Subject: Ball screw stage without motor, 510 mm travel

Hello,

We run automated test and assembly cells in several plants and repair them ourselves. We need a ball screw linear stage, supplied without a motor, to carry tools and fixtures along a straight line. We would take about 500 a year.

It needs 510 mm of working travel, 10 mm per turn of the input shaft, and 333 mm/s. It must push 890 N either way from 1.57 N m at the shaft, and carry 49 kg in any mounting position. The table must take 480 N sideways, 6,760 N static square to its face, pressing or pulling, and moments of 109 N m in roll, 133 in pitch and 25 in yaw. We want it to return within 0.1 mm and be true within 0.5 mm over the stroke. If a limit switch fails, it must survive coasting into its end with the full load, or being held there at full thrust.

Our covers and tool plates suit a section 60 mm wide, with the table top 33 mm above the bed. The ends may rise to 40 mm. Length is at most 710 mm with the shaft, mass at most 2.5 kg.

It must fit:
- bed: six pairs of M3 holes, 30 mm across, 100 mm along
- tools: four M3 screws on a 30 mm square
- sensors: square M3 nuts anywhere along the sides; flag on two M2.5 screws, 8 mm apart
- motor bracket: 21 mm centring, three M3 on a 32 mm circle (both sides and below), lid on two M2.5, 24 mm apart
- coupling: 5 mm shaft, ending 19.5 mm out

The cells are dry, lightly dusty, 10 to 40 °C. Our fitters must be able to change screw, nut and bearings without realigning the guides, and grease it without dismantling.

We understand you have machining, sheet metal, moulding and finishing in house, with casting, forging, extrusion and grinding suppliers and the usual bearing and fastener dealers.

Regards,
Cell maintenance

## Design

**What the loads ask**

The hard cases are 6,760 N square to the table, the roll and pitch moments, and 890 N of thrust along a long thin screw. All must fit a section 60 mm wide and 33 mm high. The lead of 10 mm and 333 mm/s fix the screw's speed at 2,000 rpm.

**1. Two small rails, with the screw between them**

One larger rail under the screw loses on height: a size 15 guide about 24 mm high plus a 20 mm nut is already 44 mm. Two size 7 rails beside the screw need only 8 mm from seat to table underside.

Each rail carries three blocks. With one block a rail, pitch would rest on ball rows 13.5 mm long: 133 / 0.0135 / 2 = 4.9 kN, against a rating of 1.69 kN. With the outer blocks 53 mm apart, pitch gives 133 / 0.053 / 2 = 1,255 N a block. Rails 43 mm apart give 109 / 0.043 / 3 = 845 N in roll.

The middle blocks serve the load square to the table. On four blocks 6,760 N would make 1,690 N each, exactly the rating; on six it makes 1,127. The carriage is of steel, three times as stiff as aluminium. Pulled by its tool screws, a 7 mm aluminium deck on four blocks would bow and overload them from about 4,400 N, by estimate, and a thicker deck would need lower rail seats. Steel and added blocks cost about 0.26 kg.

Size 9 blocks would add strength, but two 20 mm blocks and the 26 mm between them make 66 mm. Size 7 makes exactly 60.

**2. A 10 mm rolled screw**

The root is 10.3 - 2 x 1.12 = 8.06 mm. Counting the nut as a pivot, it buckles at 20.2 EI / L² = 2.6 kN over 580 mm. An 8 mm screw with the same grooves would buckle at about 820 N, below the thrust. Fixed at one end and supported at the other, the 10 mm screw whips at about 4,100 rpm, twice its working speed.

A rolled screw of ordinary grade errs by about 0.21 mm in 300, or 0.36 over the stroke. At 40 °C the screw's growth adds 510 x 11.5e-6 x 20 K = 0.12. That makes 0.48 of the 0.5 allowed, too near to call, so each screw's lead must be measured or a finer rolled grade bought.

**3. A nut that hides under the table**

The screw's axis lies 11.5 mm below the table top, so any nut flange over 23 mm across would break through. I use a slim 20 x 28 mm nut with a threaded M15 nose, screwed into a boss between the blocks. It goes in from the idle end, 1 mm below the carriage's face, where a pin key reaches it. One key hole also takes a grease needle. An M3 set screw locks the nut from below, through a hole in the base's floor at mid-stroke.

**4. Thrust taken at one end only**

A matched pair of 6 x 17 x 6 angular contact bearings at the drive end takes thrust both ways without end play. Fixing both ends would strain the screw, since aluminium grows more than steel: 600 x 11.5e-6 x 20 K = 0.14 mm. So the idle bearing slides in its bore, with 1.3 mm of room inward and 0.7 outward.

The pair is 12 mm wide and the plate 9.5. A turned steel sleeve holds most of it, and its nose stands 1 mm out as the bracket's 21 mm pilot. Bearing bore and pilot are turned in one chucking, so they run true to each other.

A steel retainer presses the outer rings against the sleeve's lip. Four M2.5 screws at 0.2 N m pinch with 4 x 0.2 / (0.21 x 0.0025) = 1.5 kN, more than the thrust. A chosen shim takes up the pair's width tolerance and keeps the retainer about 0.1 mm off the plate. The plate then backs its ears when a bumper is struck.

**5. End plates that leave the slots open**

Both plates narrow to 42 mm from just above the slots downward, so sensor nuts slide in at the ends of the finished stage. The sleeve's recess has a radius of 12.2 mm, more than the 11.5 up to table height, so the drive plate has to stand higher. It ends at 35 mm.

Two dowels place the drive plate, in a round hole and a slot. The idle plate has 3.4 mm holes on its 3 mm dowels. The nut's middle comes within 30 mm of the idle bearing, too near to bend the screw into line, so the screw centres this plate before it is tightened.

**6. Room to stop**

The base is 510 + 76 + 2 x 11 = 608 mm long. Each 11 mm holds a 2.28 mm steel plate and gap, an 8 mm bumper and 0.72 mm to spare. A 49 kg load at 333 mm/s brings ½ x 49 x 0.333² = 2.7 J, and coming down on an upright stage its weight adds to that. I estimate that two polyurethane bumpers 5 mm high would take 3.8 J in 3 mm, less than the 2.7 + 481 x 0.003 = 4.1 J that arrives. Squeezed by the same share, 8 mm ones take about 3.8 x 8 / 5 = 6.1 J in 4.8 mm, against 2.7 + 481 x 0.0048 = 5.0 J. A screw head is met only at 6 mm.

**7. Input and wiring**

Torque is 890 x 0.010 / (2π x 0.9) = 1.57 N m, which puts 64 MPa into the 5 mm shaft. The stage has no cables or hoses; motor and sensor leads belong to the cell.

**Making, at 500 a year**

- Base: 6063-T6 extrusion. 300 m a year justifies a die, and milling two undercut slots 608 mm long from bar would not pay. Rail seats, shoulder and ends are milled; dowel holes are jig-drilled and reamed.
- Carriage: 42CrMo4 flat bar, milled and nickel-plated.
- End plates: 6061-T6 flat bar, milled. Castings, for these or the carriage, would need tools and still need boring. Both plates and the base are anodised, with bearing seats masked.
- Sleeve and collar: turned 303. Lock nut: turned free-cutting steel, with a milled hexagon. Set piece: brass rod. Dust ring: acetal rod.
- Retainer: 42CrMo4, laser blank, then milled and nickel-plated. Cover: laser-cut 304.
- Bought: rails with blocks, screw with nut, bearings, shims, circlip, bumpers, dowels and screws.

**Assembly**

1. Press the dowels into the base. Screw one rail down against its shoulder, lay the other loosely, and slide on the blocks.
2. Press the dust ring into the carriage, screw in the nut with its screw, and lock it.
3. Lower the carriage onto the blocks and bolt it lightly. Run it along while tightening the second rail.
4. Build sleeve, bearings, shim, retainer and bumpers into the drive plate on the bench. Slide this over the journal and bolt it on.
5. Add collar and lock nut; tighten to 2 N m and lock.
6. Hang the idle plate with its cover and bumpers, press on the bearing and fit the circlip.
7. Tighten the block screws with the carriage at the drive end, then the idle plate with it at the idle end.

**Service**

On an upright stage the table is first lowered onto its bumpers and the load taken off, since the motor's brake holds nothing once the coupling is loose; then the stage is laid flat. With the idle plate and lock nut off and the nut unscrewed, screw and nut draw out at the idle end; the rails stay put. Once the circlip is off, drawing the idle plate away pulls the old bearing with it, because the cover's hole is smaller than the ring. That bearing is then scrap. For the fixed pair the drive plate comes off its dowels, and a new pair needs its own shim, chosen from a set.

**Check against the brief**

- Travel 510 mm, 10 mm a turn: met, with 0.72 mm over at each end.
- 333 mm/s: met, at under half the whipping speed.
- Thrust 890 N: met by calculation. The retainer is the weak spot: it clamps with 1.5 kN, and I estimate up to 520 MPa in it against a yield of 750.
- 1.57 N m: to be tested. It assumes 90% efficiency, the trade's usual figure, and leaves nothing for seal drag. The steep thread should do better: it climbs 10 / (π x 10.3) = 0.31, so ball friction of 0.01 costs 0.01 / 0.31 = 3%, and 890 x 0.010 / (2π x 0.97) = 1.46 would leave 0.11 for drag.
- 49 kg in any position: met within limits. On its side it weighs 481 N, so its centre must lie within 50 mm of the table's middle along the travel and 225 mm above the ball tracks. Upright, yaw allows it 25 / 481 = 0.052 m off the middle across the table. Upright use needs a braked motor, because the screw runs back.
- Side load 480 N: met, 80 N a block.
- 6,760 N pressing: to be tested. It makes 1,127 N a block, two thirds of the rating, but only under a stiff tool that covers the table; whether the cells' tools do is still to be asked.
- 6,760 N pulling: to be tested. The deck bows between the tool screws and tilts the blocks. In aluminium on four blocks, 4,400 / 4 = 1,100 N a block would already load them like 1,690, or 1.54 times as hard. Steel tilts them a third as far, against two thirds of the load on each, so the excess halves: 1,127 x 1.27 = 1,431 N, inside the rating of 1,690. At the travel ends one pair of bed screws takes nearly all of it, 6,760 / 2 = 3.4 kN each. They must be of class 12.9, and the 230 MPa under their heads is about the yield of the 6063-T6 floor, so a stronger base alloy and the hold of the M2 rail screws must be worked out before release. How evenly the blocks share must be tested, and so must drag at 40 °C, where the base outgrows the steel by 43 x 11.5e-6 x 20 K = 0.01 mm between the rails.
- Roll and pitch: within the block ratings; to be tested at the travel ends, where one pair of bed screws takes most of the load.
- Yaw: met, 236 N a block.
- Return within 0.1 mm, true within 0.5 mm: to be tested.
- End impact and held thrust: to be tested, on the level and upright. Downward impact in upright use brings 5.0 J, within the bumpers' 6.1. Rubber stiffens as it is squeezed, so I estimate peaks of 2.0 kN on the level and 3.3 downward. About 1.8 kN uses up the clamp of the end plates' upper screws, so the plate lifts there for an instant. The bumpers push 26.7 mm above the plate's foot and these screws hold at 14.8, which makes 3.3 x 26.7 / 14.8 / 2 = 3.0 kN a screw. They are of class 12.9, good for 4.9 kN, and I estimate that their threads in the base hold 4.3. Part of each bumper faces a guide block's corner, and a heavy motor rotor would add energy: 6.1 - 5.0 leaves 1.1 J for it, so the buyer must name its inertia.
- Section: met, 60 mm wide and table at 33. Ends: met, 35 mm. A tool that overhangs the table by more than 4 mm must clear the drive plate, 2 mm above it, when the bumpers are crushed.
- Length: met, 645.8 mm.
- Mass: about 2.4 kg by estimate, to be weighed.
- Bed, tool, sensor, bracket and coupling fits: met. Tool screws may enter no more than 7 mm, or they touch the blocks. The flag's holes are centred 13.25 mm from the table's middle along the travel, clear of the block screws.
- 10 to 40 °C: not shown. By estimate, tolerances, warmth and thrust can take 1.23 of the idle bearing's 1.3 mm of inward room. The tolerances must be summed from the drawings, or the idle plate thickened and the bearing set further out. Light dust: to be tested; wipers and seals guard the balls, but the trough is open.
- Greasing: met, by needle into the nut and directly on the open rails. Repair: open. The rails stay put on the base, but the stage must come off the bed to reach the nut's set screw, and its 3.4 mm holes don't bring it back into line. The bed needs a stop edge or, where the stage lies flat, a key hole under the base's, which the buyer must agree.

design.py (build123d, millimetres) builds the pieces and their assembly, and ends with product, the parts list, where each made piece names the folder of its shop programs. Its other words: bodies: what moves as one, the first standing still; joins: how the copies of a body hold; joints: a tree, each at 0 in the pose drawn; flexible: thin and springy; stops: copies that meet at the end of a range; couples: gears, screws, belts and cables; order: each copy with the way it comes from, and how far; show: about six seconds of the product at work; stands: false if it is held, hung or bolted down; mounted: what a wall, door or bench holds; carries: the load of its use; yearly: how many are made in a year; spec: the ratings, loads, sizes and flows of such a product; tools: tool points with their payload; unit: two parts of one bought reducer or screw. Part 1 of 2:

FILE: design.py
"""Ball screw linear stage, 60 x 33 section, 510 mm travel, 10 mm lead. It is sold without a motor."""

import math

from build123d import *


# Stage
WIDTH = 60
HEIGHT = 33
TRAVEL = 510
AXIS_Z = 21.5  # height of the screw
CARRIAGE_X = 10
SCREW_TURN = 25
LEAD_IN = 0.3  # chamfer at bores, spigots and edges

# Threads and their holes
PITCH = {2: 0.4, 2.5: 0.45, 3: 0.5}
CLEAR = {2: 2.4, 2.5: 2.9, 3: 3.4}
RUN_OUT = 2  # pitches drilled past a blind thread
M3_SINK_D = 6

# Profile rail, miniature size 7
RAIL_L = 600
RAIL_W = 7
RAIL_H = 4.8
RAIL_SPAN = 43
RAIL_PITCH = 15
RAIL_HOLES = 40
RAIL_SINK_D = 4.2
RAIL_SINK = 2.3
TRACK_Z = 3.3  # the ball track in each flank
TRACK_R = 0.78
TRACK_DEPTH = 0.5
TRACK_Y = RAIL_W / 2 - TRACK_DEPTH + TRACK_R

# Guide block, miniature size 7
BLOCK_W = 17
BLOCK_L = 13.5  # the steel body
BLOCK_H = 8  # above the rail seat
BLOCK_GAP = 1.5
BLOCK_PLAY = 0.15
BLOCK_HOLES = (8, 12)
BLOCK_THREAD = 2.5
BLOCK_SPAN = 53
CAP_L = 3.2
CAP_INSET = 0.15
SEAL_L = 0.8
SEAL_SCREW_D = 1.4
SEAL_SCREW_PITCH = 0.3
SEAL_SCREW_L = 4.8
SEAL_SCREW_HEAD_D = 2.4
SEAL_SCREW_HEAD_H = 0.5
SEAL_SCREW_SINK = SEAL_SCREW_HEAD_H  # flush with the seal, which lies behind the carriage's end face
SEAL_SCREW_AT = (6.6, 6.3)
SEAL_SCREW_GRIP = SEAL_L + CAP_L - SEAL_SCREW_SINK
BLOCK_BALL = 1.5
BLOCK_RETURN = 6.6  # the return passages, from the middle of the rail

# Carriage; heights are from the screw's axis
CARRIAGE_L = 76
DECK_T = 7
DECK_TOP = HEIGHT - AXIS_Z
PAD = DECK_TOP - DECK_T
BOSS_W = RAIL_SPAN - BLOCK_W - 0.1  # a pilot between the blocks
BOSS_DEPTH = 13
BOSS_R = 8
DECK_SINK_D = 4.2  # the heads have as much play as the shanks, so that the carriage can centre itself on the screw
DECK_SINK = 3
PAYLOAD_SQUARE = 30
FLAG_SPAN = 8  # holes for the sensor flag
FLAG_X = BLOCK_SPAN / 4  # their middle, between the screws of two blocks
FLAG_THREAD = 5
NUT_SINK = 1  # the ball nut's rear face, under the carriage's idle end
NOSE_THREAD = 10  # for the ball nut's nose
DUST_RING_D = 15  # closes the bore at the drive end
DUST_RING_L = 3
DUST_RING_FIT = 0.08  # tight in the carriage

# Base
BASE_L = 608
SEAT_Z = HEIGHT - DECK_T - BLOCK_H
WALL_W = 58
FOOT_H = 4
TROUGH_W = 30
FLOOR_Z = 7.5
TROUGH_R = 1
PROFILE_R = 0.4
SLOT_Z = 8.75
SLOT_MOUTH = 3.5
SLOT_LIP = 1.2
SLOT_ROOM = (2.4, 6)  # T-slot for square nuts M3 DIN 562
DATUM_H = 0.8  # shoulder for the reference rail
MOUNT_PITCH = 100  # for the host's socket screws M3 ISO 4762
MOUNT_PAIRS = 6
MOUNT_SPAN = 30
MOUNT_SINK_D = 6.35
MOUNT_SINK = 3.3
FLOOR_HOLES = (150, 20)  # tapped M3
KEY_HOLE_D = CLEAR[3]  # a key reaches the ball nut's set screw through the floor at mid-stroke
RAIL_THREAD = 4.3
END_THREAD = 5.3

# End plates; heights are from the screw's axis
DRIVE_T = 9.5
DRIVE_TOP = 13.5
IDLE_T = 8
IDLE_TOP = 10.5
PLATE_STEP = -9.5
PLATE_BOTTOM = -21
PLATE_FOOT_W = 42
PLATE_R = 1.5
PLATE_STEP_R = 2.5
PLATE_FOOT_R = 0.5
END_SCREWS = [(s * u, v) for u, v in ((21, -6.2), (10, -17.3)) for s in (-1, 1)]
DRIVE_SINK = 3.7
IDLE_SINK = 4.5
DOWEL_D = 3
DOWEL_L = 8
DOWEL_OUT = 3
DOWELS = [(s * 17.5, -16.5) for s in (-1, 1)]
DOWEL_FIT = 0.02  # tight in the base
DOWEL_HOLE = DOWEL_D + 0.02  # in the drive plate: one reamed hole places its bearing, and one slot of that width levels it
IDLE_DOWEL_HOLE = CLEAR[3]  # the idle plate hangs on its dowels with play, and the screw centres it before it is bolted tight
DOWEL_SLOT = 3.6
DOWEL_ROOM = 1  # hole beyond each end of a dowel
FACE_CIRCLE = 32
MOTOR_ANGLES = (0, 180, 270)
BUMPER_ANGLES = (21, 159)
LID_SPAN = 24  # holes for the lid of the motor bracket
LID_THREAD = 4

# Bearings 6 x 17 x 6: a pair of 706 at the drive end, one 606 at the idle end
JOURNAL_D = 6
FIXED_SEAT_D = JOURNAL_D - 0.005  # g5: the pair slides on, and the lock nut clamps it
FLOAT_SEAT_D = JOURNAL_D + 0.005  # k5, a light press
BEARING_D = 17
BEARING_W = 6
BEARING_LAND = (9.6, 13.4)  # outside of the inner ring, inside of the outer ring
BEARING_MOUTH = 14.4
BEARING_BALL = 2.8
BEARING_BALLS = 8
BEARING_SEAL_D = 15
BEARING_SEAL_T = 0.5
BEARING_SEAL_STEP = 0.3
BEARING_SEAL_GAP = 0.05
BALL_PLAY = 0.02
BALL_MERGE = 0.04  # the balls of one circuit are drawn as one chain

# Fixed end
SLEEVE_D = 21  # also the pilot of the motor bracket
SLEEVE_PROUD = 1
SLEEVE_FIT = 0.02
SLEEVE_SINK = 0.1  # under the plate's inner face, so that the retainer bears on the outer ring alone
SLEEVE_DEPTH = DRIVE_T - SLEEVE_SINK
SLEEVE_L = SLEEVE_DEPTH + SLEEVE_PROUD
SLEEVE_FLANGE_D = 24
SLEEVE_FLANGE_T = 1.5
SLEEVE_RECESS_D = SLEEVE_FLANGE_D + 0.4
SLEEVE_RECESS = SLEEVE_FLANGE_T + SLEEVE_SINK
LIP_D = 13.5
SHIM_BORE = 14
SHIM_T = 0.2  # between the outer rings and the retainer, for a pair of full width; it is chosen to suit each pair
SHOULDER = DRIVE_T - 2 * BEARING_W  # the screw's shoulder, from the end of the base
COLLAR_D = 15.5
COLLAR_T = 0.6
COLLAR_HUB_D = 9.5
COLLAR_L = 1.8
COLLAR_FIT = 0.02
LOCK_AF = 13
LOCK_T = 6
LOCK_FLANGE_D = 15.2
LOCK_FLANGE_T = 1.1
LOCK_PITCH = 0.75
LOCK_FACE_D = 12.6
LOCK_CHAMFER = 30  # degrees
LOCK_SCREW_ANGLE = 270
SET_SCREW_L = 3
SET_PIECE_D = 2.4  # brass, between the set screw and the thread
SET_PIECE_T = (LOCK_AF - JOURNAL_D) / 2 - SET_SCREW_L

# Floating end
FLOAT_FIT = 0.02
FLOAT_AT = 1.3  # its inner face, from the end of the base and the cover; the whole ring slides in the idle plate's bore
CLIP_GROOVE_D = 5.7  # DIN 471, 6 x 0.7
CLIP_GROOVE_W = 0.8
CLIP_T = 0.7
CLIP_LUG = 2.7
CLIP_B = 1.3
CLIP_HOLE = 1.2
CLIP_LUG_W = 2.4
CLIP_GAP = 1.5

# Steel plates inside the end plates, and their bumpers
INNER_T = 2.28  # from the end plate to a bumper's foot
INNER_W = 29
INNER_BOTTOM = -13.5
INNER_R = 2
RETAINER_GAP = 0.1  # set by the shim: the screws pinch the outer rings, and the drive plate backs the ears when a bumper is struck
RETAINER_T = 4
RETAINER_FLANGE_T = INNER_T - RETAINER_GAP
RETAINER_HUB_D = 20
RETAINER_HUB_R = 0.38
RETAINER_TOP = 10.5
RETAINER_SEAT_D = BEARING_D + 0.05
RETAINER_SEAT = SHIM_T - SHOULDER - RETAINER_GAP
RETAINER_SCREWS = [(s * 11, -10) for s in (-1, 1)]
RETAINER_THREAD = 6.5
COVER_W = 35
COVER_TOP = 10
COVER_WAIST = 2
COVER_HOLE_D = 14.5
IDLE_BUMPERS = [(s * 12, 5.2) for s in (-1, 1)]
BUMPER_D = 10
BUMPER_H = 8  # 6 of it before a screw head is met; a pair gives 2.4 at full thrust, and takes 6.1 J in 4.8
BUMPER_R = 2.3
BUMPER_SINK_D = 5
BUMPER_WASHER_D = 7
BUMPER_WASHER_T = 0.6
OVERTRAVEL = (BASE_L - TRAVEL - CARRIAGE_L) / 2 - INNER_T - BUMPER_H  # at each end, before a bumper is touched

# Ball screw 10 x 10, two starts, right hand
SCREW_D = 10
LEAD = 10
STARTS = 2
SCREW_BALL = 2
GROOVE_R = 1.12  # the tracks are gothic arches in which the balls have no play; drawn round
GROOVE_CIRCLE = 10.3
NECK_D = 8
NECK_L = 1.5
SCREW_L = BASE_L + SHOULDER + FLOAT_AT  # between its shoulders
FLOAT_JOURNAL_L = 7.5
LOCK_THREAD = (12.2, 20.3)  # from the fixed shoulder
SHAFT_D = 5  # h7, for a clamp coupling
SHAFT_END = 31.5

# Ball nut
NUT_D = 20
NUT_FIT = 0.04
NUT_L = 28
NUT_SEAT = NUT_SINK + NUT_L  # depth of its bore in the carriage
NUT_X = NUT_SEAT - (NUT_L + CARRIAGE_L) / 2  # its middle and its set screw, from the middle of the carriage
NUT_BORE = 10.4
NOSE_D = 15
NOSE_PITCH = 1
NOSE_L = 8.5
NOSE_RELIEF = (13.5, 1.5)
WIPER_D = 12.8
WIPER_L = 1.5
WIPER_FIT = 0.04  # tight in the nut
WIPER_LIP_D = 13.6
WIPER_LIP_T = 0.5
WIPER_BORE = 10.1
SPANNER_D = 2  # for a tubular pin key that goes over the screw
SPANNER_CIRCLE = 16.4
GREASE_D = 1.5  # one of the key's holes takes a needle nozzle, and leads on to the balls
RETURN_CIRCLE = 16  # the two lengthwise passages
RETURN_BEND = 1.6
DEFLECTOR_ANGLE = 63
DEFLECTOR_SPAN = (7, 12.2)  # from the middle of the nut

UP = (Align.CENTER, Align.CENTER, Align.MIN)
DOWN = (Align.CENTER, Align.CENTER, Align.MAX)


def grid(along, across):
    return [(i * along / 2, j * across / 2) for j in (-1, 1) for i in (-1, 1)]


def on_circle(d, angles):
    return [(d / 2 * math.cos(math.radians(a)), d / 2 * math.sin(math.radians(a))) for a in angles]


RAIL_XS = [(k - (RAIL_HOLES - 1) / 2) * RAIL_PITCH for k in range(RAIL_HOLES)]
RAIL_YS = (-RAIL_SPAN / 2, RAIL_SPAN / 2)
RAIL_SCREWS = [(x, y) for y in RAIL_YS for x in RAIL_XS]
BLOCKS = [*grid(BLOCK_SPAN, RAIL_SPAN), *[(0, y) for y in RAIL_YS]]
BLOCK_SCREWS = [(x + i, y + j) for x, y in BLOCKS for i, j in grid(*BLOCK_HOLES)]
SEAL_SCREWS = [(s * SEAL_SCREW_AT[0], SEAL_SCREW_AT[1]) for s in (-1, 1)]
MOUNTS = [((k - (MOUNT_PAIRS - 1) / 2) * MOUNT_PITCH, s * MOUNT_SPAN / 2) for s in (-1, 1) for k in range(MOUNT_PAIRS)]
MOTOR_HOLES = on_circle(FACE_CIRCLE, MOTOR_ANGLES)
DRIVE_BUMPERS = on_circle(FACE_CIRCLE, BUMPER_ANGLES)

# Faces that holes are drilled from; each plane's z points out of its piece
BASE_ENDS = [Plane((s * BASE_L / 2, 0, AXIS_Z), x_dir=(0, s, 0), z_dir=(s, 0, 0)) for s in (1, -1)]
FLAG_HOLES = [Plane((FLAG_X + x, y, DECK_TOP - DECK_T / 2), z_dir=(0, y, 0)) for x, y in grid(FLAG_SPAN, WIDTH)]
LID_HOLES = [Plane((s * LID_SPAN / 2, DRIVE_TOP, DRIVE_T / 2), z_dir=(0, 1, 0)) for s in (-1, 1)]
LOCK_HOLE = Plane((*on_circle(LOCK_AF, [LOCK_SCREW_ANGLE])[0], (LOCK_T + LOCK_FLANGE_T) / 2), z_dir=(*on_circle(2, [LOCK_SCREW_ANGLE])[0], 0))
UNDERSIDE = Plane((0, 0, 0), x_dir=(-1, 0, 0), z_dir=(0, 0, -1))

# The nut's two ball circuits; each leaves its track on a tangent
LOADED_ANGLE = 360 - math.degrees(math.acos(GROOVE_CIRCLE / RETURN_CIRCLE))
CIRCUITS = [Rot(0, 0, 360 * s / STARTS) for s in range(STARTS)]
NUT_ENDS = [Rot(0, 0, 0), Rot(180, 0, 0)]


def core(d):
    return d - PITCH[d]


def drilled(d, depth):
    return depth + RUN_OUT * PITCH[d]


def bore(d, depth):
    """A plain hole down from each current location."""
    Cylinder(d / 2, depth, align=DOWN, mode=Mode.SUBTRACT)


def lead_in(d):
    """The chamfer at the mouth of a hole."""
    Cone(d / 2, d / 2 + LEAD_IN, LEAD_IN, align=DOWN, mode=Mode.SUBTRACT)


def blind_thread(d, depth):
    bore(core(d), drilled(d, depth))
    bore(d, depth)


# ---------------------------------------------------------------- made pieces


def base_section(bottom, top):
    """The section of the extrusion between two heights."""
    with BuildSketch() as section:
        with Locations((0, bottom)):
            Rectangle(WALL_W, top - bottom, align=(Align.CENTER, Align.MIN))
            Rectangle(WIDTH, FOOT_H - bottom, align=(Align.CENTER, Align.MIN))
        with Locations((0, FLOOR_Z)):
            RectangleRounded(TROUGH_W, 2 * top, TROUGH_R, align=(Align.CENTER, Align.MIN), mode=Mode.SUBTRACT)
        for side in (-1, 1):
            with Locations((side * WALL_W / 2, SLOT_Z)):
                Rectangle(3 * SLOT_LIP, SLOT_MOUTH, mode=Mode.SUBTRACT)
            with Locations((side * (WALL_W / 2 - SLOT_LIP - SLOT_ROOM[0] / 2), SLOT_Z)):
                Rectangle(*SLOT_ROOM, mode=Mode.SUBTRACT)
        fillet([v for v in section.vertices() if abs(v.X) > TROUGH_W / 2 + 1 and FOOT_H - 1 < v.Y < SEAT_Z - 1], PROFILE_R)
    return section.sketch


def make_base():
    with BuildPart() as base:
        with BuildSketch(Plane.YZ):
            add(base_section(0, SEAT_Z))
            with Locations((-TROUGH_W / 2, SEAT_Z)):
                Rectangle((RAIL_SPAN - RAIL_W - TROUGH_W) / 2, DATUM_H, align=(Align.MAX, Align.MIN))
        extrude(amount=BASE_L / 2, both=True)
        with Locations(Plane.XY.offset(SEAT_Z)), Locations(*RAIL_SCREWS):
            blind_thread(2, RAIL_THREAD)
        with Locations(Plane.XY.offset(FLOOR_Z)):
            with Locations(*MOUNTS):
                CounterBoreHole(CLEAR[3] / 2, MOUNT_SINK_D / 2, MOUNT_SINK)
            with Locations(*grid(*FLOOR_HOLES)):
                bore(3, FLOOR_Z)
            with Locations((NUT_X, 0)):
                bore(KEY_HOLE_D, FLOOR_Z)
        with Locations(*BASE_ENDS):
            with Locations(*END_SCREWS):
                blind_thread(3, END_THREAD)
            with Locations(*DOWELS):
                bore(DOWEL_D - DOWEL_FIT, DOWEL_L - DOWEL_OUT + DOWEL_ROOM)
                lead_in(DOWEL_D - DOWEL_FIT)
    return base.part


def make_carriage():
    with BuildPart() as carriage:
        with BuildSketch(Plane.YZ) as section:
            with Locations((0, PAD)):
                Rectangle(BOSS_W, PAD + BOSS_DEPTH, align=(Align.CENTER, Align.MAX))
                fillet(section.vertices().group_by(Axis.Y)[0], BOSS_R)
                Rectangle(WIDTH, DECK_T, align=(Align.CENTER, Align.MIN))
        extrude(amount=CARRIAGE_L / 2, both=True)
        with Locations(Plane.XY.offset(DECK_TOP)):
            with Locations(*BLOCK_SCREWS):
                bore(CLEAR[2], DECK_T)
                bore(DECK_SINK_D, DECK_SINK)
            with Locations(*grid(PAYLOAD_SQUARE, PAYLOAD_SQUARE)):
                bore(3, DECK_T)
                lead_in(3)
        with Locations(*FLAG_HOLES):
            blind_thread(2.5, FLAG_THREAD)
        with Locations(Plane((-CARRIAGE_L / 2, 0, 0), z_dir=(-1, 0, 0))):  # the ball nut goes in from the idle end
            bore(NOSE_D - NOSE_PITCH, CARRIAGE_L)
            bore(NOSE_D, NUT_SEAT + NOSE_THREAD)
            bore(NUT_D, NUT_SEAT)
            lead_in(NUT_D)
        with Locations(Plane.YZ.offset(CARRIAGE_L / 2)):
            bore(DUST_RING_D, DUST_RING_L)
            lead_in(DUST_RING_D)
        with Locations(Plane((NUT_X, 0, -BOSS_DEPTH), z_dir=(0, 0, -1))):
            bore(3, BOSS_DEPTH)
    return carriage.part


def make_dust_ring():
    with BuildPart() as ring:
        Cylinder((DUST_RING_D + DUST_RING_FIT) / 2, DUST_RING_L, align=UP)
        chamfer(ring.edges().sort_by(Axis.Z)[0], LEAD_IN)
        Hole(NUT_BORE / 2)
    return ring.part


def plate_outline(top):
    """The outline that both end plates share."""
    with BuildSketch() as outline:
        with Locations((0, PLATE_STEP)):
            Rectangle(WIDTH, top - PLATE_STEP, align=(Align.CENTER, Align.MIN))
            Rectangle(PLATE_FOOT_W, PLATE_STEP - PLATE_BOTTOM, align=(Align.CENTER, Align.MAX))
        fillet([v for v in outline.vertices() if abs(v.X) == WIDTH / 2], PLATE_R)
        fillet([v for v in outline.vertices() if abs(v.X) == PLATE_FOOT_W / 2 and v.Y == PLATE_STEP], PLATE_STEP_R)
        fillet(outline.vertices().group_by(Axis.Y)[0], PLATE_FOOT_R)
    return outline.sketch


def dowel_slot():
    with BuildPart() as slot:
        with BuildSketch():
            SlotOverall(DOWEL_SLOT, DOWEL_HOLE)
        extrude(amount=-DOWEL_OUT - DOWEL_ROOM)
        with BuildSketch():
            SlotOverall(DOWEL_SLOT + 2 * LEAD_IN, DOWEL_HOLE + 2 * LEAD_IN)
        extrude(amount=-LEAD_IN, taper=45)
    return slot.part


def plate_fixings(thickness, sink, dowel_hole, dowels):
    """Screw holes and round dowel holes toward the base."""
    with Locations(Plane.XY.offset(thickness)), Locations(*END_SCREWS):
        CounterBoreHole(CLEAR[3] / 2, M3_SINK_D / 2, sink)
    with Locations(UNDERSIDE), Locations(*dowels):
        bore(dowel_hole, DOWEL_OUT + DOWEL_ROOM)
        lead_in(dowel_hole)


def make_drive_plate():
    with BuildPart() as plate:
        extrude(plate_outline(DRIVE_TOP), DRIVE_T)
        plate_fixings(DRIVE_T, DRIVE_SINK, DOWEL_HOLE, DOWELS[:1])
        with Locations(UNDERSIDE), Locations(DOWELS[1]):
            add(dowel_slot(), mode=Mode.SUBTRACT)
        with Locations(UNDERSIDE):
            bore(SLEEVE_D, DRIVE_T)
            bore(SLEEVE_RECESS_D, SLEEVE_RECESS)
            with Locations((0, 0, -SLEEVE_RECESS)):
                lead_in(SLEEVE_D)
            with Locations(*MOTOR_HOLES):
                bore(3, DRIVE_T)
            with Locations(*DRIVE_BUMPERS):
                bore(2.5, DRIVE_T)
            with Locations(*RETAINER_SCREWS):
                blind_thread(2.5, RETAINER_THREAD)
        with Locations(*LID_HOLES):
            blind_thread(2.5, LID_THREAD)
    return plate.part


def make_idle_plate():
    with BuildPart() as plate:
        extrude(plate_outline(IDLE_TOP), IDLE_T)
        plate_fixings(IDLE_T, IDLE_SINK, IDLE_DOWEL_HOLE, DOWELS)
        with Locations(UNDERSIDE, Plane.XY.offset(IDLE_T)):
            bore(BEARING_D + FLOAT_FIT, IDLE_T)
            lead_in(BEARING_D + FLOAT_FIT)
        with Locations(UNDERSIDE), Locations(*IDLE_BUMPERS):
            bore(2.5, IDLE_T)
    return plate.part


def retainer_outline():
    with BuildSketch() as outline:
        with Locations((0, RETAINER_TOP)):
            Rectangle(INNER_W, RETAINER_TOP - INNER_BOTTOM, align=(Align.CENTER, Align.MAX))
        with Locations(*DRIVE_BUMPERS):
            Circle(BUMPER_D / 2)
        fillet([v for v in outline.vertices() if abs(v.X) < INNER_W / 2 + 0.1], INNER_R)
    return outline.sketch


def make_bearing_retainer():
    """The floor of its seat presses the shim and the outer rings of the fixed pair against the sleeve's lip; its top face looks at the drive plate."""
    with BuildPart() as retainer:
        extrude(retainer_outline(), -RETAINER_FLANGE_T)
        Cylinder(RETAINER_HUB_D / 2, RETAINER_T, align=DOWN)
        fillet(retainer.edges().filter_by(GeomType.CIRCLE).group_by(SortBy.RADIUS)[-1].sort_by(Axis.Z)[-1], RETAINER_HUB_R)
        bore(LIP_D, RETAINER_T)
        bore(RETAINER_SEAT_D, RETAINER_SEAT)
        lead_in(RETAINER_SEAT_D)
        with Locations(*DRIVE_BUMPERS, *RETAINER_SCREWS):
            bore(CLEAR[2.5], RETAINER_T)
    return retainer.part


def cover_outline():
    taper = (COVER_W - INNER_W) / 2
    half = [(INNER_W / 2, INNER_BOTTOM), (INNER_W / 2, COVER_WAIST - taper), (COVER_W / 2, COVER_WAIST), (COVER_W / 2, COVER_TOP)]
    with BuildSketch() as outline:
        Polygon(*half, *[(-u, v) for u, v in reversed(half)], align=None)
        fillet(outline.vertices(), INNER_R)
    return outline.sketch


def make_bearing_cover():
    """It shields the floating bearing and carries the bumpers; its top face lies on the idle plate."""
    with BuildPart() as cover:
        extrude(cover_outline(), -INNER_T)
        bore(COVER_HOLE_D, INNER_T)
        with Locations(*IDLE_BUMPERS):
            bore(CLEAR[2.5], INNER_T)
    return cover.part


def make_bearing_sleeve():
    with BuildPart() as sleeve:
        Cylinder(SLEEVE_FLANGE_D / 2, SLEEVE_FLANGE_T, align=UP)
        Cylinder((SLEEVE_D - SLEEVE_FIT) / 2, SLEEVE_L, align=UP)
        chamfer(sleeve.edges().sort_by(Axis.Z)[-1], LEAD_IN)
        with Locations(UNDERSIDE):
            bore(LIP_D, SLEEVE_L)
            bore(BEARING_D, SLEEVE_DEPTH)
            lead_in(BEARING_D)
    return sleeve.part


def make_collar():
    with BuildPart() as collar:
        Cylinder(COLLAR_HUB_D / 2, COLLAR_L, align=UP)
        with Locations((0, 0, COLLAR_L)):
            Cylinder(COLLAR_D / 2, COLLAR_T, align=DOWN)
        with Locations(UNDERSIDE):
            bore(JOURNAL_D + COLLAR_FIT, COLLAR_L)
            lead_in(JOURNAL_D + COLLAR_FIT)
    return collar.part


def make_lock_nut():
    with BuildPart() as nut:
        with BuildSketch():
            RegularPolygon(LOCK_AF / 2, 6, major_radius=False)
        extrude(amount=LOCK_T)
        with BuildSketch(Plane.XZ):
            drop = (LOCK_FLANGE_D - LOCK_FACE_D) / 2 * math.tan(math.radians(LOCK_CHAMFER))
            Polygon((LOCK_FACE_D / 2, LOCK_T), (LOCK_FLANGE_D / 2, LOCK_T - drop), (LOCK_FLANGE_D / 2, LOCK_T), align=None)
        revolve(axis=Axis.Z, mode=Mode.SUBTRACT)
        Cylinder(LOCK_FLANGE_D / 2, LOCK_FLANGE_T, align=UP)
        with Locations(UNDERSIDE, Plane.XY.offset(LOCK_T)):
            bore(JOURNAL_D, LOCK_T)
            lead_in(JOURNAL_D)
        with Locations(LOCK_HOLE):
            bore(3, LOCK_AF / 2)
    return nut.part


def make_set_piece():
    with BuildPart() as piece:
        Cylinder(SET_PIECE_D / 2, SET_PIECE_T, align=UP)
    return piece.part


# ---------------------------------------------------------------- bought pieces


def rail_section():
    with BuildSketch(Plane.YZ) as section:
        Rectangle(RAIL_W, RAIL_H, align=(Align.CENTER, Align.MIN))
        chamfer(section.vertices(), 0.2)
        with Locations((-TRACK_Y, TRACK_Z), (TRACK_Y, TRACK_Z)):
            Circle(TRACK_R, mode=Mode.SUBTRACT)
    return section.sketch


def make_rail():
    with BuildPart() as rail:
        extrude(rail_section(), RAIL_L / 2, both=True)
        with Locations(*[(x, 0, RAIL_H) for x in RAIL_XS]):
            CounterBoreHole(CLEAR[2] / 2, RAIL_SINK_D / 2, RAIL_SINK)
    return rail.part


def block_slice(length, inset):
    """A length of the guide block's section, from x = 0."""
    with BuildPart() as piece:
        with BuildSketch(Plane.YZ) as section:
            with Locations((0, (BLOCK_H + BLOCK_GAP) / 2)):
                Rectangle(BLOCK_W - 2 * inset, BLOCK_H - BLOCK_GAP - 2 * inset)
            chamfer(section.vertices(), 0.15)
            Rectangle(RAIL_W + 2 * BLOCK_PLAY, 2 * (RAIL_H + BLOCK_PLAY), mode=Mode.SUBTRACT)
        extrude(amount=length)
    return piece.part


def ball_chain(path, d):
    """Balls that fill a closed path."""
    count = math.ceil(path.length / (d - BALL_MERGE))
    with BuildPart() as chain:
        with Locations(*[path.position_at(k / count) for k in range(count)]):
            Sphere(d / 2)
    return chain.part


def make_guide_block():
    with BuildPart() as block:
        with Locations((-BLOCK_L / 2, 0, 0)):
            add(block_slice(BLOCK_L, 0))
        with Locations(Plane.XY.offset(BLOCK_H)), Locations(*grid(*BLOCK_HOLES)):
            bore(2, BLOCK_THREAD)
        with Locations(Plane.YZ.offset(BLOCK_L / 2)), Locations(*[(s * y, TRACK_Z) for s in (-1, 1) for y in (TRACK_Y, BLOCK_RETURN)]):
            bore(2 * TRACK_R, BLOCK_L)
        with Locations(Rot(0, 0, 0), Rot(0, 0, 180)), Locations(Plane.YZ.offset(BLOCK_L / 2)), Locations(*SEAL_SCREWS):
            bore(SEAL_SCREW_D, SEAL_SCREW_L - SEAL_SCREW_GRIP)
    return block.part


def make_block_balls():
    """One circuit: the loaded row lies on y = 0."""
    with BuildSketch() as circuit:
        with Locations((0, (BLOCK_RETURN - TRACK_Y) / 2)):
            SlotCenterToCenter(BLOCK_L, BLOCK_RETURN - TRACK_Y)
    return ball_chain(circuit.face().outer_wire(), BLOCK_BALL)


def make_block_cap():
    with BuildPart() as cap:
        add(block_slice(CAP_L, CAP_INSET))
        with Locations(Plane.YZ.offset(CAP_L)), Locations(*SEAL_SCREWS):
            bore(SEAL_SCREW_D, CAP_L)
        with Locations(*[(0, s * (BLOCK_RETURN + TRACK_Y) / 2, TRACK_Z) for s in (-1, 1)]):  # the balls turn here
            Torus((BLOCK_RETURN - TRACK_Y) / 2, TRACK_R, rotation=(0, 0, 180), mode=Mode.SUBTRACT)
    return cap.part


def make_block_seal():
    with BuildPart() as seal:
        add(block_slice(SEAL_L, CAP_INSET))
        with Locations(Plane.YZ.offset(SEAL_L)), Locations(*SEAL_SCREWS):
            bore(SEAL_SCREW_D, SEAL_L)
            bore(SEAL_SCREW_HEAD_D, SEAL_SCREW_SINK)
    return seal.part


def make_seal_screw():
    with BuildPart() as screw:
        Cylinder(SEAL_SCREW_HEAD_D / 2, SEAL_SCREW_HEAD_H, align=UP)
        fillet(screw.edges().sort_by(Axis.Z)[-1], 0.15)
        Cylinder(SEAL_SCREW_D / 2, SEAL_SCREW_L, align=DOWN)
        with Locations(*[Location((0, 0, SEAL_SCREW_HEAD_H), (0, 0, a)) for a in (0, 90)]):
            Box(SEAL_SCREW_D, 0.3, 0.3, align=DOWN, mode=Mode.SUBTRACT)
    return screw.part


def groove_turn():
    """One turn of the ball track, rising from z = 0."""
    with BuildPart() as groove:
        with BuildLine():
            path = Helix(LEAD, LEAD, GROOVE_CIRCLE / 2)
        with BuildSketch(Plane.XZ), Locations((GROOVE_CIRCLE / 2, 0)):
            Circle(GROOVE_R)
        sweep(path=path, is_frenet=True)
    return groove.part


def make_ball_screw():
    """The fixed shoulder lies on z = 0; the input shaft points to +z."""
    with BuildPart() as screw:
        with Locations((0, 0, -NECK_L)):
            Cylinder(SCREW_D / 2, SCREW_L - 2 * NECK_L, align=DOWN, rotation=(0, 0, 90))
        turns = range(math.ceil(SCREW_L / LEAD) + 1)
        with Locations(*[Location((0, 0, -k * LEAD), (0, 0, 360 * s / STARTS)) for k in turns for s in range(STARTS)]):
            add(groove_turn(), mode=Mode.SUBTRACT)
        Cylinder(NECK_D / 2, SCREW_L, align=DOWN)
        with BuildSketch(Plane.XZ):
            Polygon((0, 0), (FIXED_SEAT_D / 2, 0), (FIXED_SEAT_D / 2, 2 * BEARING_W), (JOURNAL_D / 2, LOCK_THREAD[0]),
                    (JOURNAL_D / 2, LOCK_THREAD[1] - LEAD_IN), (JOURNAL_D / 2 - LEAD_IN, LOCK_THREAD[1]), (SHAFT_D / 2, LOCK_THREAD[1]),
                    (SHAFT_D / 2, SHAFT_END - LEAD_IN), (SHAFT_D / 2 - LEAD_IN, SHAFT_END), (0, SHAFT_END), align=None)
        revolve(axis=Axis.Z)
        with Locations((0, 0, -SCREW_L)):
            Cylinder(FLOAT_SEAT_D / 2, FLOAT_JOURNAL_L, align=DOWN)
        chamfer(screw.edges().filter_by(GeomType.CIRCLE).sort_by(Axis.Z)[0], LEAD_IN)
        with BuildSketch(Plane.XY.offset(-SCREW_L - BEARING_W)):
            Circle(JOURNAL_D)
            Circle(CLIP_GROOVE_D / 2, mode=Mode.SUBTRACT)
        extrude(amount=-CLIP_GROOVE_W, mode=Mode.SUBTRACT)
    return screw.part


def ball_return():
    """The way back from the end of the loaded turns to their start, about the middle of the nut."""
    rise = LEAD / 360 * LOADED_ANGLE
    top = rise + math.sqrt(RETURN_CIRCLE**2 - GROOVE_CIRCLE**2) / 2 * LEAD / (math.pi * GROOVE_CIRCLE)
    front, rear = on_circle(GROOVE_CIRCLE, (LOADED_ANGLE, -LOADED_ANGLE))
    with BuildLine() as way:
        FilletPolyline((*front, rise), (RETURN_CIRCLE / 2, 0, top), (RETURN_CIRCLE / 2, 0, -top), (*rear, -rise), radius=RETURN_BEND)
    return way.wire()


def deflector_blank(outside, inside):
    with BuildPart() as blank:
        with BuildSketch(Plane.XZ.rotated((0, 0, LOADED_ANGLE))), Locations((inside / 2, DEFLECTOR_SPAN[0])):
            Rectangle((outside - inside) / 2, DEFLECTOR_SPAN[1] - DEFLECTOR_SPAN[0], align=(Align.MIN, Align.MIN))
        revolve(axis=Axis.Z, revolution_arc=DEFLECTOR_ANGLE)
    return blank.part


def make_ball_nut():
    """The middle of its body lies on z = 0; the threaded nose points to +z."""
    with BuildPart() as nut:
        Cylinder((NUT_D - NUT_FIT) / 2, NUT_L, rotation=(0, 0, 90))
        chamfer(nut.edges().filter_by(GeomType.CIRCLE), LEAD_IN)
        with Locations((0, 0, NUT_L / 2)):
            Cylinder(NOSE_RELIEF[0] / 2, NOSE_RELIEF[1], align=UP)
        with Locations((0, 0, NUT_L / 2 + NOSE_L)):
            Cylinder(NOSE_D / 2, NOSE_L - NOSE_RELIEF[1], align=DOWN)
        chamfer(nut.edges().sort_by(Axis.Z)[-1], NOSE_PITCH / 2)
        with Locations(Plane.XY.offset(NUT_L / 2 + NOSE_L), UNDERSIDE.offset(NUT_L / 2)):
            bore(WIPER_D - WIPER_FIT, WIPER_L)
        Cylinder(NUT_BORE / 2, 2 * NUT_L, rotation=(0, 0, 90), mode=Mode.SUBTRACT)
        with Locations(*CIRCUITS):
            with Locations(*[(0, 0, k * LEAD) for k in range(-2, 3)]):
                add(groove_turn(), mode=Mode.SUBTRACT)
            with Locations(*NUT_ENDS):
                add(deflector_blank(NUT_D + 1, NUT_BORE - 1), mode=Mode.SUBTRACT)
            with Locations((RETURN_CIRCLE / 2, 0, 0)):
                Cylinder(GROOVE_R, 2 * DEFLECTOR_SPAN[0] + 1, mode=Mode.SUBTRACT)
        with Locations(UNDERSIDE.offset(NUT_L / 2)), Locations(*on_circle(SPANNER_CIRCLE, (90, 270))):
            bore(SPANNER_D, SPANNER_D)
        with Locations(UNDERSIDE.offset(NUT_L / 2)), Locations((0, SPANNER_CIRCLE / 2)):
            bore(GREASE_D, NUT_L / 2 + GREASE_D)
        with Locations(Plane((0, NUT_D / 2, 0), z_dir=(0, 1, 0))):  # the carriage's bore shuts the mouth of the cross hole
            bore(GREASE_D, NUT_D / 2)
    return nut.part


def make_nut_deflector():
    """It leads the balls from the track into a return passage."""
    way = ball_return()
    with BuildPart() as deflector:
        add(deflector_blank(NUT_D - 0.2, NUT_BORE))
        with BuildSketch(Plane(way @ 0, z_dir=way % 0)) as mouth:
            Circle(GROOVE_R)
        sweep(path=way, mode=Mode.SUBTRACT)
        extrude(mouth.sketch, -SCREW_BALL, mode=Mode.SUBTRACT)
    return deflector.part


def make_nut_balls():
    rise = LEAD / 360 * LOADED_ANGLE
    with BuildLine() as circuit:
        with Locations(Location((0, 0, -rise), (0, 0, -LOADED_ANGLE))):
            add(Edge.make_helix(LEAD, 2 * rise, GROOVE_CIRCLE / 2))
        add(ball_return())
    return ball_chain(circuit.wire(), SCREW_BALL)


def make_nut_wiper():
    with BuildPart() as wiper:
        Cylinder(WIPER_D / 2, WIPER_L, align=DOWN)
        Cylinder(WIPER_LIP_D / 2, WIPER_LIP_T, align=UP)
        Hole(WIPER_BORE / 2)
    return wiper.part


def raceway():
    Torus(sum(BEARING_LAND) / 4, BEARING_BALL / 2 + BALL_PLAY, mode=Mode.SUBTRACT)


def make_inner_ring():
    with BuildPart() as inner:
        Cylinder(BEARING_LAND[0] / 2, BEARING_W)
        Hole(JOURNAL_D / 2)
        chamfer(inner.edges().filter_by(GeomType.CIRCLE).group_by(SortBy.RADIUS)[0], 0.2)
        raceway()
    return inner.part


def make_outer_ring(angular):
    """An angular contact ring has one shoulder, toward +z, and a groove for one seal at its mouth; the other kind has two of each."""
    with BuildPart() as outer:
        Cylinder(BEARING_D / 2, BEARING_W)
        chamfer(outer.edges().filter_by(GeomType.CIRCLE), LEAD_IN)
        Hole(BEARING_LAND[1] / 2)
        raceway()
        sealed = [UNDERSIDE.offset(BEARING_W / 2)]
        if angular:
            bore(BEARING_MOUTH, BEARING_W / 2)
        else:
            sealed.append(Plane.XY.offset(BEARING_W / 2))
        with Locations(*sealed):
            bore(BEARING_MOUTH, BEARING_SEAL_STEP)
            with Locations((0, 0, -BEARING_SEAL_STEP)):
                bore(BEARING_SEAL_D, BEARING_SEAL_T)
    return outer.part


def make_ball_set():
    """The balls of a bearing in their cage."""
    with BuildPart() as balls:
        Cylinder(sum(BEARING_LAND) / 4 + 0.4, BEARING_BALL / 2)
        Hole(sum(BEARING_LAND) / 4 - 0.4)
        with PolarLocations(sum(BEARING_LAND) / 4, BEARING_BALLS, start_angle=180 / BEARING_BALLS):
            Sphere(BEARING_BALL / 2)
    return balls.part


def make_bearing_seal():
    with BuildPart() as seal:
        Cylinder(BEARING_SEAL_D / 2, BEARING_SEAL_T, align=UP)
        Hole(BEARING_LAND[0] / 2 + BEARING_SEAL_GAP)
    return seal.part


def make_bearing_shim():
    with BuildPart() as shim:
        Cylinder(BEARING_D / 2, SHIM_T, align=DOWN)
        Hole(SHIM_BORE / 2)
    return shim.part


def make_circlip():
    inner = CLIP_GROOVE_D / 2
    across = (CLIP_GAP + CLIP_LUG_W) / 2
    with BuildPart() as clip:
        with BuildSketch() as flat:
            with Locations((0, 0.2 * CLIP_B)):
                Circle(inner + 0.8 * CLIP_B)
            with Locations((-across, -0.6 * inner), (across, -0.6 * inner)):
                Rectangle(CLIP_LUG_W, inner + CLIP_LUG, align=(Align.CENTER, Align.MAX))
            Circle(inner + CLIP_LUG, mode=Mode.INTERSECT)
            Circle(inner, mode=Mode.SUBTRACT)
            Rectangle(CLIP_GAP, inner + 2 * CLIP_LUG, align=(Align.CENTER, Align.MAX), mode=Mode.SUBTRACT)
            fillet(flat.vertices(), 0.15 * CLIP_B)
            down = math.sqrt((inner + CLIP_LUG - CLIP_HOLE) ** 2 - across**2)
            with Locations((-across, -down), (across, -down)):
                Circle(CLIP_HOLE / 2, mode=Mode.SUBTRACT)
        extrude(amount=CLIP_T)
    return clip.part


def make_bumper():
    with BuildPart() as bumper:
        Cylinder(BUMPER_D / 2, BUMPER_H, align=UP)
        fillet(bumper.edges().sort_by(Axis.Z)[-1], BUMPER_R)
        Hole(BUMPER_SINK_D / 2)
        add(make_bumper_washer(), mode=Mode.SUBTRACT)
    return bumper.part


def make_bumper_washer():
    """The rubber is moulded round its rim; its foot takes the screw's force."""
    with BuildPart() as washer:
        Cylinder(BUMPER_SINK_D / 2, BUMPER_WASHER_T, align=UP)
        with Locations((0, 0, BUMPER_WASHER_T)):
            Cylinder(BUMPER_WASHER_D / 2, BUMPER_WASHER_T / 2, align=DOWN)
        Hole(CLEAR[2.5] / 2)
    return washer.part


def shank(d, length):
    with BuildPart() as part:
        Cylinder(d / 2, length, align=DOWN)
        chamfer(part.edges().sort_by(Axis.Z)[0], 0.12 * d)
    return part.part


def socket(key, top, depth):
    with BuildSketch(Plane.XY.offset(top - depth)) as hexagon:
        RegularPolygon(key / 2, 6, major_radius=False)
    extrude(hexagon.sketch, depth, mode=Mode.SUBTRACT)


def make_cap_screw(d, length):
    """ISO 4762."""
    head, key = {2: (3.8, 1.5), 3: (5.5, 2.5)}[d]
    with BuildPart() as screw:
        Cylinder(head / 2, d, align=UP)
        chamfer(screw.edges().sort_by(Axis.Z)[-1], 0.08 * d)
        add(shank(d, length))
        socket(key, d, 0.55 * d)
    return screw.part


def make_button_screw(length):
    """ISO 7380, M2.5."""
    with BuildPart() as screw:
        with BuildSketch(Plane.XZ):
            with BuildLine():
                Polyline((0.95, 1.4), (0, 1.4), (0, 0), (2.35, 0), (2.35, 0.2))
                RadiusArc((2.35, 0.2), (0.95, 1.4), -2.6)
            make_face()
        revolve(axis=Axis.Z)
        add(shank(2.5, length))
        socket(1.5, 1.4, 1)
    return screw.part


def make_set_screw():
    """ISO 4026, M3."""
    with BuildPart() as screw:
        add(shank(3, SET_SCREW_L))
        socket(1.5, 0, 1.2)
    return screw.part


def make_dowel():
    """ISO 2338."""
    with BuildPart() as dowel:
        Cylinder(DOWEL_D / 2, DOWEL_L, align=UP)
        chamfer(dowel.edges().filter_by(GeomType.CIRCLE), LEAD_IN)
    return dowel.part

# ---------------------------------------------------------------- assembly

if __name__ == "__main__":
    drive, idle = (end.location for end in BASE_ENDS)  # z points out of the stage, from the screw's axis
    flip = Rot(0, 180, 0)
    spindle = drive * Pos(0, 0, SHOULDER) * Rot(0, 0, SCREW_TURN)
    lock = spindle * Pos(0, 0, 2 * BEARING_W + COLLAR_L)
    lock_hole = lock * LOCK_HOLE.location
    nut_at = CARRIAGE_X + NUT_X - BASE_L / 2 - SHOULDER
    nut = spindle * Pos(0, 0, nut_at) * Rot(0, 0, 360 * nut_at / LEAD)
    pair = [spindle * Pos(0, 0, BEARING_W / 2), spindle * Pos(0, 0, 1.5 * BEARING_W) * flip]  # back to back
    floating = idle * Pos(0, 0, FLOAT_AT + BEARING_W / 2)
    seal_groove = Pos(0, 0, BEARING_SEAL_STEP - BEARING_W / 2)
    blocks = [Pos(CARRIAGE_X + x, y, SEAT_Z) for x, y in BLOCKS]
    block_ends = [block * Rot(0, 0, a) * Pos(BLOCK_L / 2, 0, 0) for block in blocks for a in (0, 180)]
    bumpers = [end * Pos(u, v, -INNER_T) * flip for end, spots in ((drive, DRIVE_BUMPERS), (idle, IDLE_BUMPERS)) for u, v in spots]

    rail, block, cap, seal, seal_screw = make_rail(), make_guide_block(), make_block_cap(), make_block_seal(), make_seal_screw()
    wiper, bumper, washer, dowel = make_nut_wiper(), make_bumper(), make_bumper_washer(), make_dowel()
    block_balls, nut_balls, deflector = make_block_balls(), make_nut_balls(), make_nut_deflector()
    inner_ring, angular_ring, ball_set, bearing_seal = make_inner_ring(), make_outer_ring(True), make_ball_set(), make_bearing_seal()
    m2x6, m3x8, m3x10, set_screw = make_cap_screw(2, 6), make_cap_screw(3, 8), make_cap_screw(3, 10), make_set_screw()
    button8 = make_button_screw(8)

    assembly = Compound(children=[
        make_base(),  # Base-1
        *[end * Pos(u, v, DOWEL_OUT - DOWEL_L) * dowel for end in (drive, idle) for u, v in DOWELS],  # Dowel
        *[Pos(0, y, SEAT_Z) * rail for y in RAIL_YS],  # Rail
        *[Pos(x, y, SEAT_Z + RAIL_H - RAIL_SINK) * m2x6 for x, y in RAIL_SCREWS],  # Rail screw
        *[place * block for place in blocks],  # Guide block
        *[place * Rot(0, 0, a) * Pos(0, TRACK_Y, TRACK_Z) * block_balls for place in blocks for a in (0, 180)],  # Block balls
        *[place * cap for place in block_ends],  # Block cap
        *[place * Pos(CAP_L, 0, 0) * seal for place in block_ends],  # Block seal
        *[place * Plane.YZ.offset(SEAL_SCREW_GRIP).location * Pos(u, v) * seal_screw for place in block_ends for u, v in SEAL_SCREWS],  # Seal screw
        Pos(CARRIAGE_X, 0, AXIS_Z) * make_carriage(),  # Carriage-1
        Pos(CARRIAGE_X + CARRIAGE_L / 2 - DUST_RING_L, 0, AXIS_Z) * Rot(0, 90, 0) * make_dust_ring(),  # Dust ring-1
        *[Pos(CARRIAGE_X + x, y, HEIGHT - DECK_SINK) * m2x6 for x, y in BLOCK_SCREWS],  # Block screw
        spindle * make_ball_screw(),  # Ball screw-1
        nut * make_ball_nut(),  # Ball nut-1
        *[nut * circuit * nut_balls for circuit in CIRCUITS],  # Nut balls
        *[nut * circuit * end * deflector for circuit in CIRCUITS for end in NUT_ENDS],  # Nut deflector
        *[nut * place * wiper for place in (Pos(0, 0, NUT_L / 2 + NOSE_L), Pos(0, 0, -NUT_L / 2) * flip)],  # Nut wiper
        Pos(CARRIAGE_X + NUT_X, 0, AXIS_Z - (NUT_D - NUT_FIT) / 2 - SET_SCREW_L) * flip * set_screw,  # Nut set screw-1
        drive * make_drive_plate(),  # Drive plate-1
        *[drive * Pos(u, v, DRIVE_T - DRIVE_SINK) * m3x10 for u, v in END_SCREWS],  # Drive plate screw
        drive * Pos(0, 0, SLEEVE_SINK) * make_bearing_sleeve(),  # Bearing sleeve-1
        *[place * inner_ring for place in pair],  # Fixed inner ring
        *[place * angular_ring for place in pair],  # Fixed outer ring
        *[place * ball_set for place in pair],  # Fixed ball set
        *[place * seal_groove * bearing_seal for place in pair],  # Fixed seal
        drive * Pos(0, 0, SHOULDER) * make_bearing_shim(),  # Bearing shim-1
        drive * Pos(0, 0, -RETAINER_GAP) * make_bearing_retainer(),  # Bearing retainer-1
        *[drive * Pos(u, v, -INNER_T) * flip * button8 for u, v in RETAINER_SCREWS],  # Retainer screw
        spindle * Pos(0, 0, 2 * BEARING_W) * make_collar(),  # Collar-1
        lock * make_lock_nut(),  # Lock nut-1
        lock_hole * Pos(0, 0, -SET_SCREW_L - SET_PIECE_T) * make_set_piece(),  # Set piece-1
        lock_hole * set_screw,  # Lock screw-1
        idle * make_idle_plate(),  # Idle plate-1
        *[idle * Pos(u, v, IDLE_T - IDLE_SINK) * m3x8 for u, v in END_SCREWS],  # Idle plate screw
        idle * make_bearing_cover(),  # Bearing cover-1
        floating * inner_ring,  # Floating inner ring-1
        floating * make_outer_ring(False),  # Floating outer ring-1
        floating * ball_set,  # Floating ball set-1
        *[floating * Rot(0, a, 0) * seal_groove * bearing_seal for a in (0, 180)],  # Floating seal
        idle * Pos(0, 0, FLOAT_AT + BEARING_W) * make_circlip(),  # Circlip-1
        *[place * bumper for place in bumpers],  # Bumper
        *[place * washer for place in bumpers],  # Bumper washer
        *[place * Pos(0, 0, BUMPER_WASHER_T) * button8 for place in bumpers[:2]],  # Drive bumper screw
        *[place * Pos(0, 0, BUMPER_WASHER_T) * button8 for place in bumpers[2:]],  # Idle bumper screw
    ])


def copies(name, *numbers):
    return [f"{name}-{n}" for n in numbers]


def every(name, count):
    return copies(name, *range(1, count + 1))


def thread(male, d, pitch, start, end):
    return {"male": male, "d": d, "pitch": pitch, "from": list(start), "to": list(end)}


def block_parts(n):
    ends = (2 * n - 1, 2 * n)
    return [f"Guide block-{n}", *copies("Block balls", *ends), *copies("Block cap", *ends), *copies("Block seal", *ends), *copies("Seal screw", *range(4 * n - 3, 4 * n + 1))]


GUIDE = "profile rail and carriage miniature 7, 600 long, three blocks of 21.5, each 1.28 kN dynamic and 1.69 kN static"
SCREW_SET = "ball screw and nut 10 x 10, two starts, rolled, 58 HRC, ends machined, 2.5 kN"
FIXED = "angular contact ball bearing 706, 6 x 17 x 6, matched back to back, sealed at both outer faces, greased for life, 2.7 kN axial"
FLOATING = "ball bearing 606-2RS, 6 x 17 x 6"
BUMPER = "polyurethane rubber bumper 10 x 8, 90 Shore A, with bonded steel washer, screw hole M2.5"
ANODISED = "#d6d5d8 anodised aluminium"
BLACK = "blackened steel"
GROUND = "#d8d4d2 ground steel"
POLISHED = "#cdc8c2 polished steel"
NUT_PARTS = ["Ball nut-1", *every("Nut balls", 2), *every("Nut deflector", 4), *every("Nut wiper", 2)]
STROKE = [s * TRAVEL / 2 - CARRIAGE_X for s in (-1, 1)]
STOPS = [STROKE[0] - OVERTRAVEL, STROKE[1] + OVERTRAVEL]
X, Y, Z = [1, 0, 0], [0, 1, 0], [0, 0, 1]
BACK, BELOW = [-1, 0, 0], [0, 0, -1]
THRUST = 890
SIDE_LOAD = 480
STATIC_LOAD = 6760  # two thirds of the six blocks' ratings; pressing, it holds for a stiff payload that covers the whole table
ROLL, PITCHING, YAW = 109, 133, 25  # N m
INPUT_TORQUE = 1.57  # N m at full thrust, with an efficiency of 90 %
PAYLOAD = 49
TABLE = [CARRIAGE_X, 0, HEIGHT]
LOADS = [  # newtons, way and place; the last three give the rated moments about the middle of the six blocks
    *[(THRUST, way, TABLE) for way in (X, BACK)],
    *[(STATIC_LOAD, way, TABLE) for way in (Z, BELOW)],
    (SIDE_LOAD, Y, [CARRIAGE_X, 0, SEAT_Z + TRACK_Z + 1000 * ROLL / SIDE_LOAD]),
    (THRUST, X, [CARRIAGE_X, 0, SEAT_Z + TRACK_Z + 1000 * PITCHING / THRUST]),
    (SIDE_LOAD, Y, [CARRIAGE_X + 1000 * YAW / SIDE_LOAD, 0, HEIGHT]),
]
LOCK_WAY = [0, *on_circle(2, [LOCK_SCREW_ANGLE + SCREW_TURN])[0]]

product = {
    "name": "Ball screw linear stage, 510 mm travel",
    "yearly": 500,
    "pieces": {
        "Base": {"folder": "base", "material": "aluminium 6063-T6", "finish": ANODISED},
        "Carriage": {"folder": "carriage", "material": "alloy steel 42CrMo4", "finish": "nickel"},
        "Drive plate": {"folder": "drive_plate", "material": "aluminium 6061-T6", "finish": ANODISED},
        "Idle plate": {"folder": "idle_plate", "material": "aluminium 6061-T6", "finish": ANODISED},
        "Bearing retainer": {"folder": "bearing_retainer", "material": "alloy steel 42CrMo4", "finish": "nickel"},
        "Bearing cover": {"folder": "bearing_cover", "material": "stainless steel 304", "finish": "stainless steel"},
        "Bearing sleeve": {"folder": "bearing_sleeve", "material": "stainless steel 303", "finish": "stainless steel"},
        "Collar": {"folder": "collar", "material": "stainless steel 303", "finish": "stainless steel"},
        "Lock nut": {"folder": "lock_nut", "material": "free-cutting steel 11SMnPb30", "finish": BLACK},
        "Set piece": {"folder": "set_piece", "material": "brass C360", "finish": "brass"},
        "Dust ring": {"folder": "dust_ring", "material": "acetal (POM)", "finish": "black plastic"},
        "Rail": {"bought": GUIDE, "material": "bearing steel", "finish": GROUND, "grams": 132},
        "Guide block": {"bought": GUIDE, "material": "bearing steel", "finish": GROUND, "grams": 7.7,
                        "threads": [thread(False, 2, PITCH[2], (x, y, BLOCK_H), (x, y, BLOCK_H - BLOCK_THREAD)) for x, y in grid(*BLOCK_HOLES)]
                        + [thread(False, SEAL_SCREW_D, SEAL_SCREW_PITCH, (s * BLOCK_L / 2, y, z), (s * (BLOCK_L / 2 + SEAL_SCREW_GRIP - SEAL_SCREW_L), y, z)) for s in (-1, 1) for y, z in SEAL_SCREWS]},
        "Block balls": {"bought": GUIDE, "material": "bearing steel", "finish": POLISHED, "grams": 0.33},
        "Block cap": {"bought": GUIDE, "material": "acetal (POM)", "finish": "#55505a plastic", "grams": 0.35},
        "Block seal": {"bought": GUIDE, "material": "rubber NBR", "finish": "black rubber", "grams": 0.1},
        "Seal screw": {"bought": GUIDE, "material": "stainless steel", "finish": "stainless steel", "grams": 0.08,
                       "threads": [thread(True, SEAL_SCREW_D, SEAL_SCREW_PITCH, (0, 0, 0), (0, 0, -SEAL_SCREW_L))]},
        "Ball screw": {"bought": SCREW_SET, "material": "hardened steel", "finish": POLISHED, "grams": 330,
                       "threads": [thread(True, JOURNAL_D, LOCK_PITCH, (0, 0, LOCK_THREAD[1]), (0, 0, LOCK_THREAD[0]))]},
        "Ball nut": {"bought": SCREW_SET, "material": "hardened steel", "finish": BLACK, "grams": 42,
                     "threads": [thread(True, NOSE_D, NOSE_PITCH, (0, 0, NUT_L / 2 + NOSE_L), (0, 0, NUT_L / 2))]},
        "Nut balls": {"bought": SCREW_SET, "material": "bearing steel", "finish": POLISHED, "grams": 1.5},
        "Nut deflector": {"bought": SCREW_SET, "material": "acetal (POM)", "finish": "white plastic", "grams": 0.25},
        "Nut wiper": {"bought": SCREW_SET, "material": "acetal (POM)", "finish": "black plastic", "grams": 0.2},
        "Fixed inner ring": {"bought": FIXED, "material": "bearing steel", "finish": GROUND, "grams": 1.7},
        "Fixed outer ring": {"bought": FIXED, "material": "bearing steel", "finish": GROUND, "grams": 3.4},
        "Fixed ball set": {"bought": FIXED, "material": "bearing steel", "finish": POLISHED, "grams": 0.9},
        "Fixed seal": {"bought": FIXED, "material": "rubber NBR", "finish": "black rubber", "grams": 0.08},
        "Bearing shim": {"bought": "precision shim ring 14 x 17 x 0.2, steel, from a set of 0.04 to 0.86 in steps of 0.02", "material": "steel", "finish": GROUND, "grams": 0.11},
        "Floating inner ring": {"bought": FLOATING, "material": "bearing steel", "finish": GROUND, "grams": 1.7},
        "Floating outer ring": {"bought": FLOATING, "material": "bearing steel", "finish": GROUND, "grams": 3.4},
        "Floating ball set": {"bought": FLOATING, "material": "bearing steel", "finish": POLISHED, "grams": 0.9},
        "Floating seal": {"bought": FLOATING, "material": "rubber NBR", "finish": "black rubber", "grams": 0.08},
        "Circlip": {"bought": "shaft circlip DIN 471 6 x 0.7, groove 5.7 x 0.8", "material": "spring steel", "finish": "blackened spring steel", "grams": 0.143, "flexible": True},
        "Bumper": {"bought": BUMPER, "material": "rubber", "finish": "black rubber", "grams": 0.5},
        "Bumper washer": {"bought": BUMPER, "material": "steel", "finish": BLACK, "grams": 0.11},
        "Dowel": {"bought": "ISO2338 3x8"},
        "Rail screw": {"bought": "ISO4762 M2x6", "finish": BLACK},
        "Block screw": {"bought": "ISO4762 M2x6", "finish": BLACK},
        # Both end plates' screws must be of class 12.9: a downward impact can pull the upper ones with 3.0 kN each
        "Drive plate screw": {"bought": "ISO4762 M3x10", "finish": BLACK},
        "Idle plate screw": {"bought": "ISO4762 M3x8", "finish": BLACK},
        "Retainer screw": {"bought": "ISO7380 M2.5x8", "finish": BLACK},
        "Drive bumper screw": {"bought": "ISO7380 M2.5x8", "finish": BLACK},
        "Idle bumper screw": {"bought": "ISO7380 M2.5x8", "finish": BLACK},
        "Nut set screw": {"bought": "ISO4026 M3x3", "finish": BLACK},
        "Lock screw": {"bought": "ISO4026 M3x3", "finish": BLACK},
    },
    # The balls circulate in the blocks and the nut, and orbit in the bearings; here they go with the carriage and the screw
    "bodies": {
        "base": ["Base-1"],
        "carriage": ["Carriage-1", "Dust ring-1", *NUT_PARTS, "Nut set screw-1", *every("Block screw", 24), *[c for n in (1, 2, 3, 4, 5, 6) for c in block_parts(n)]],
        "screw": ["Ball screw-1", *every("Fixed inner ring", 2), *every("Fixed ball set", 2), "Floating ball set-1", "Collar-1", "Lock nut-1", "Set piece-1", "Lock screw-1", "Floating inner ring-1", "Circlip-1"],
    },
    "joins": [
        *[[dowel, "Base-1", "press"] for dowel in every("Dowel", 4)],
        ["Floating inner ring-1", "Ball screw-1", "press"],
        ["Dust ring-1", "Carriage-1", "press"],
        *[[wiper, "Ball nut-1", "press"] for wiper in every("Nut wiper", 2)],
    ],
    "joints": [
        {"name": "travel", "type": "slide", "on": "base", "moves": "carriage", "at": [CARRIAGE_X, 0, AXIS_Z], "axis": X, "range": STOPS},
        {"name": "input shaft", "type": "hinge", "on": "base", "moves": "screw", "at": [BASE_L / 2, 0, AXIS_Z], "axis": X},
    ],
    "stops": [
        {"joint": "travel", "at": STOPS[0], "between": ["Carriage-1", "Bumper-3"]},
        {"joint": "travel", "at": STOPS[1], "between": ["Carriage-1", "Bumper-1"]},
    ],
    # The input shaft drives the carriage, 10 mm a turn; the couple is written from the carriage's side
    "couples": [{"follows": "input shaft", "drive": "travel", "ratio": -360 / LEAD, "between": ["Ball screw-1", "Ball nut-1"], "unit": True}],
    # The stage has no motor, brake, sensor, board, cable or guard. The host machine turns and holds the input shaft,
    # which runs back under load, stops the carriage short of the bumpers, and keeps hands out.
    "tools": [{"on": "Carriage-1", "at": TABLE, "payload_kg": PAYLOAD}],
    "carries": [{"on": ["Carriage-1"], "newtons": round(9.81 * PAYLOAD)}],
    # Every screw goes in with medium threadlocker. Rails and ball nut get lithium grease, again every 100 km.
    "order": [
        {"put": ["Base-1"]},
        {"put": copies("Dowel", 1, 2), "from": X, "travel": 10},
        {"put": copies("Dowel", 3, 4), "from": BACK, "travel": 10},
        {"put": every("Rail", 2), "from": Z, "travel": 15},
        {"put": every("Rail screw", len(RAIL_SCREWS)), "from": Z, "travel": 15},  # the far rail's are tightened later, as the carriage is run along it
        *[{"put": block_parts(n), "from": way, "travel": 345} for n, way in ((5, X), (6, X), (1, BACK), (3, BACK), (2, X), (4, X))],
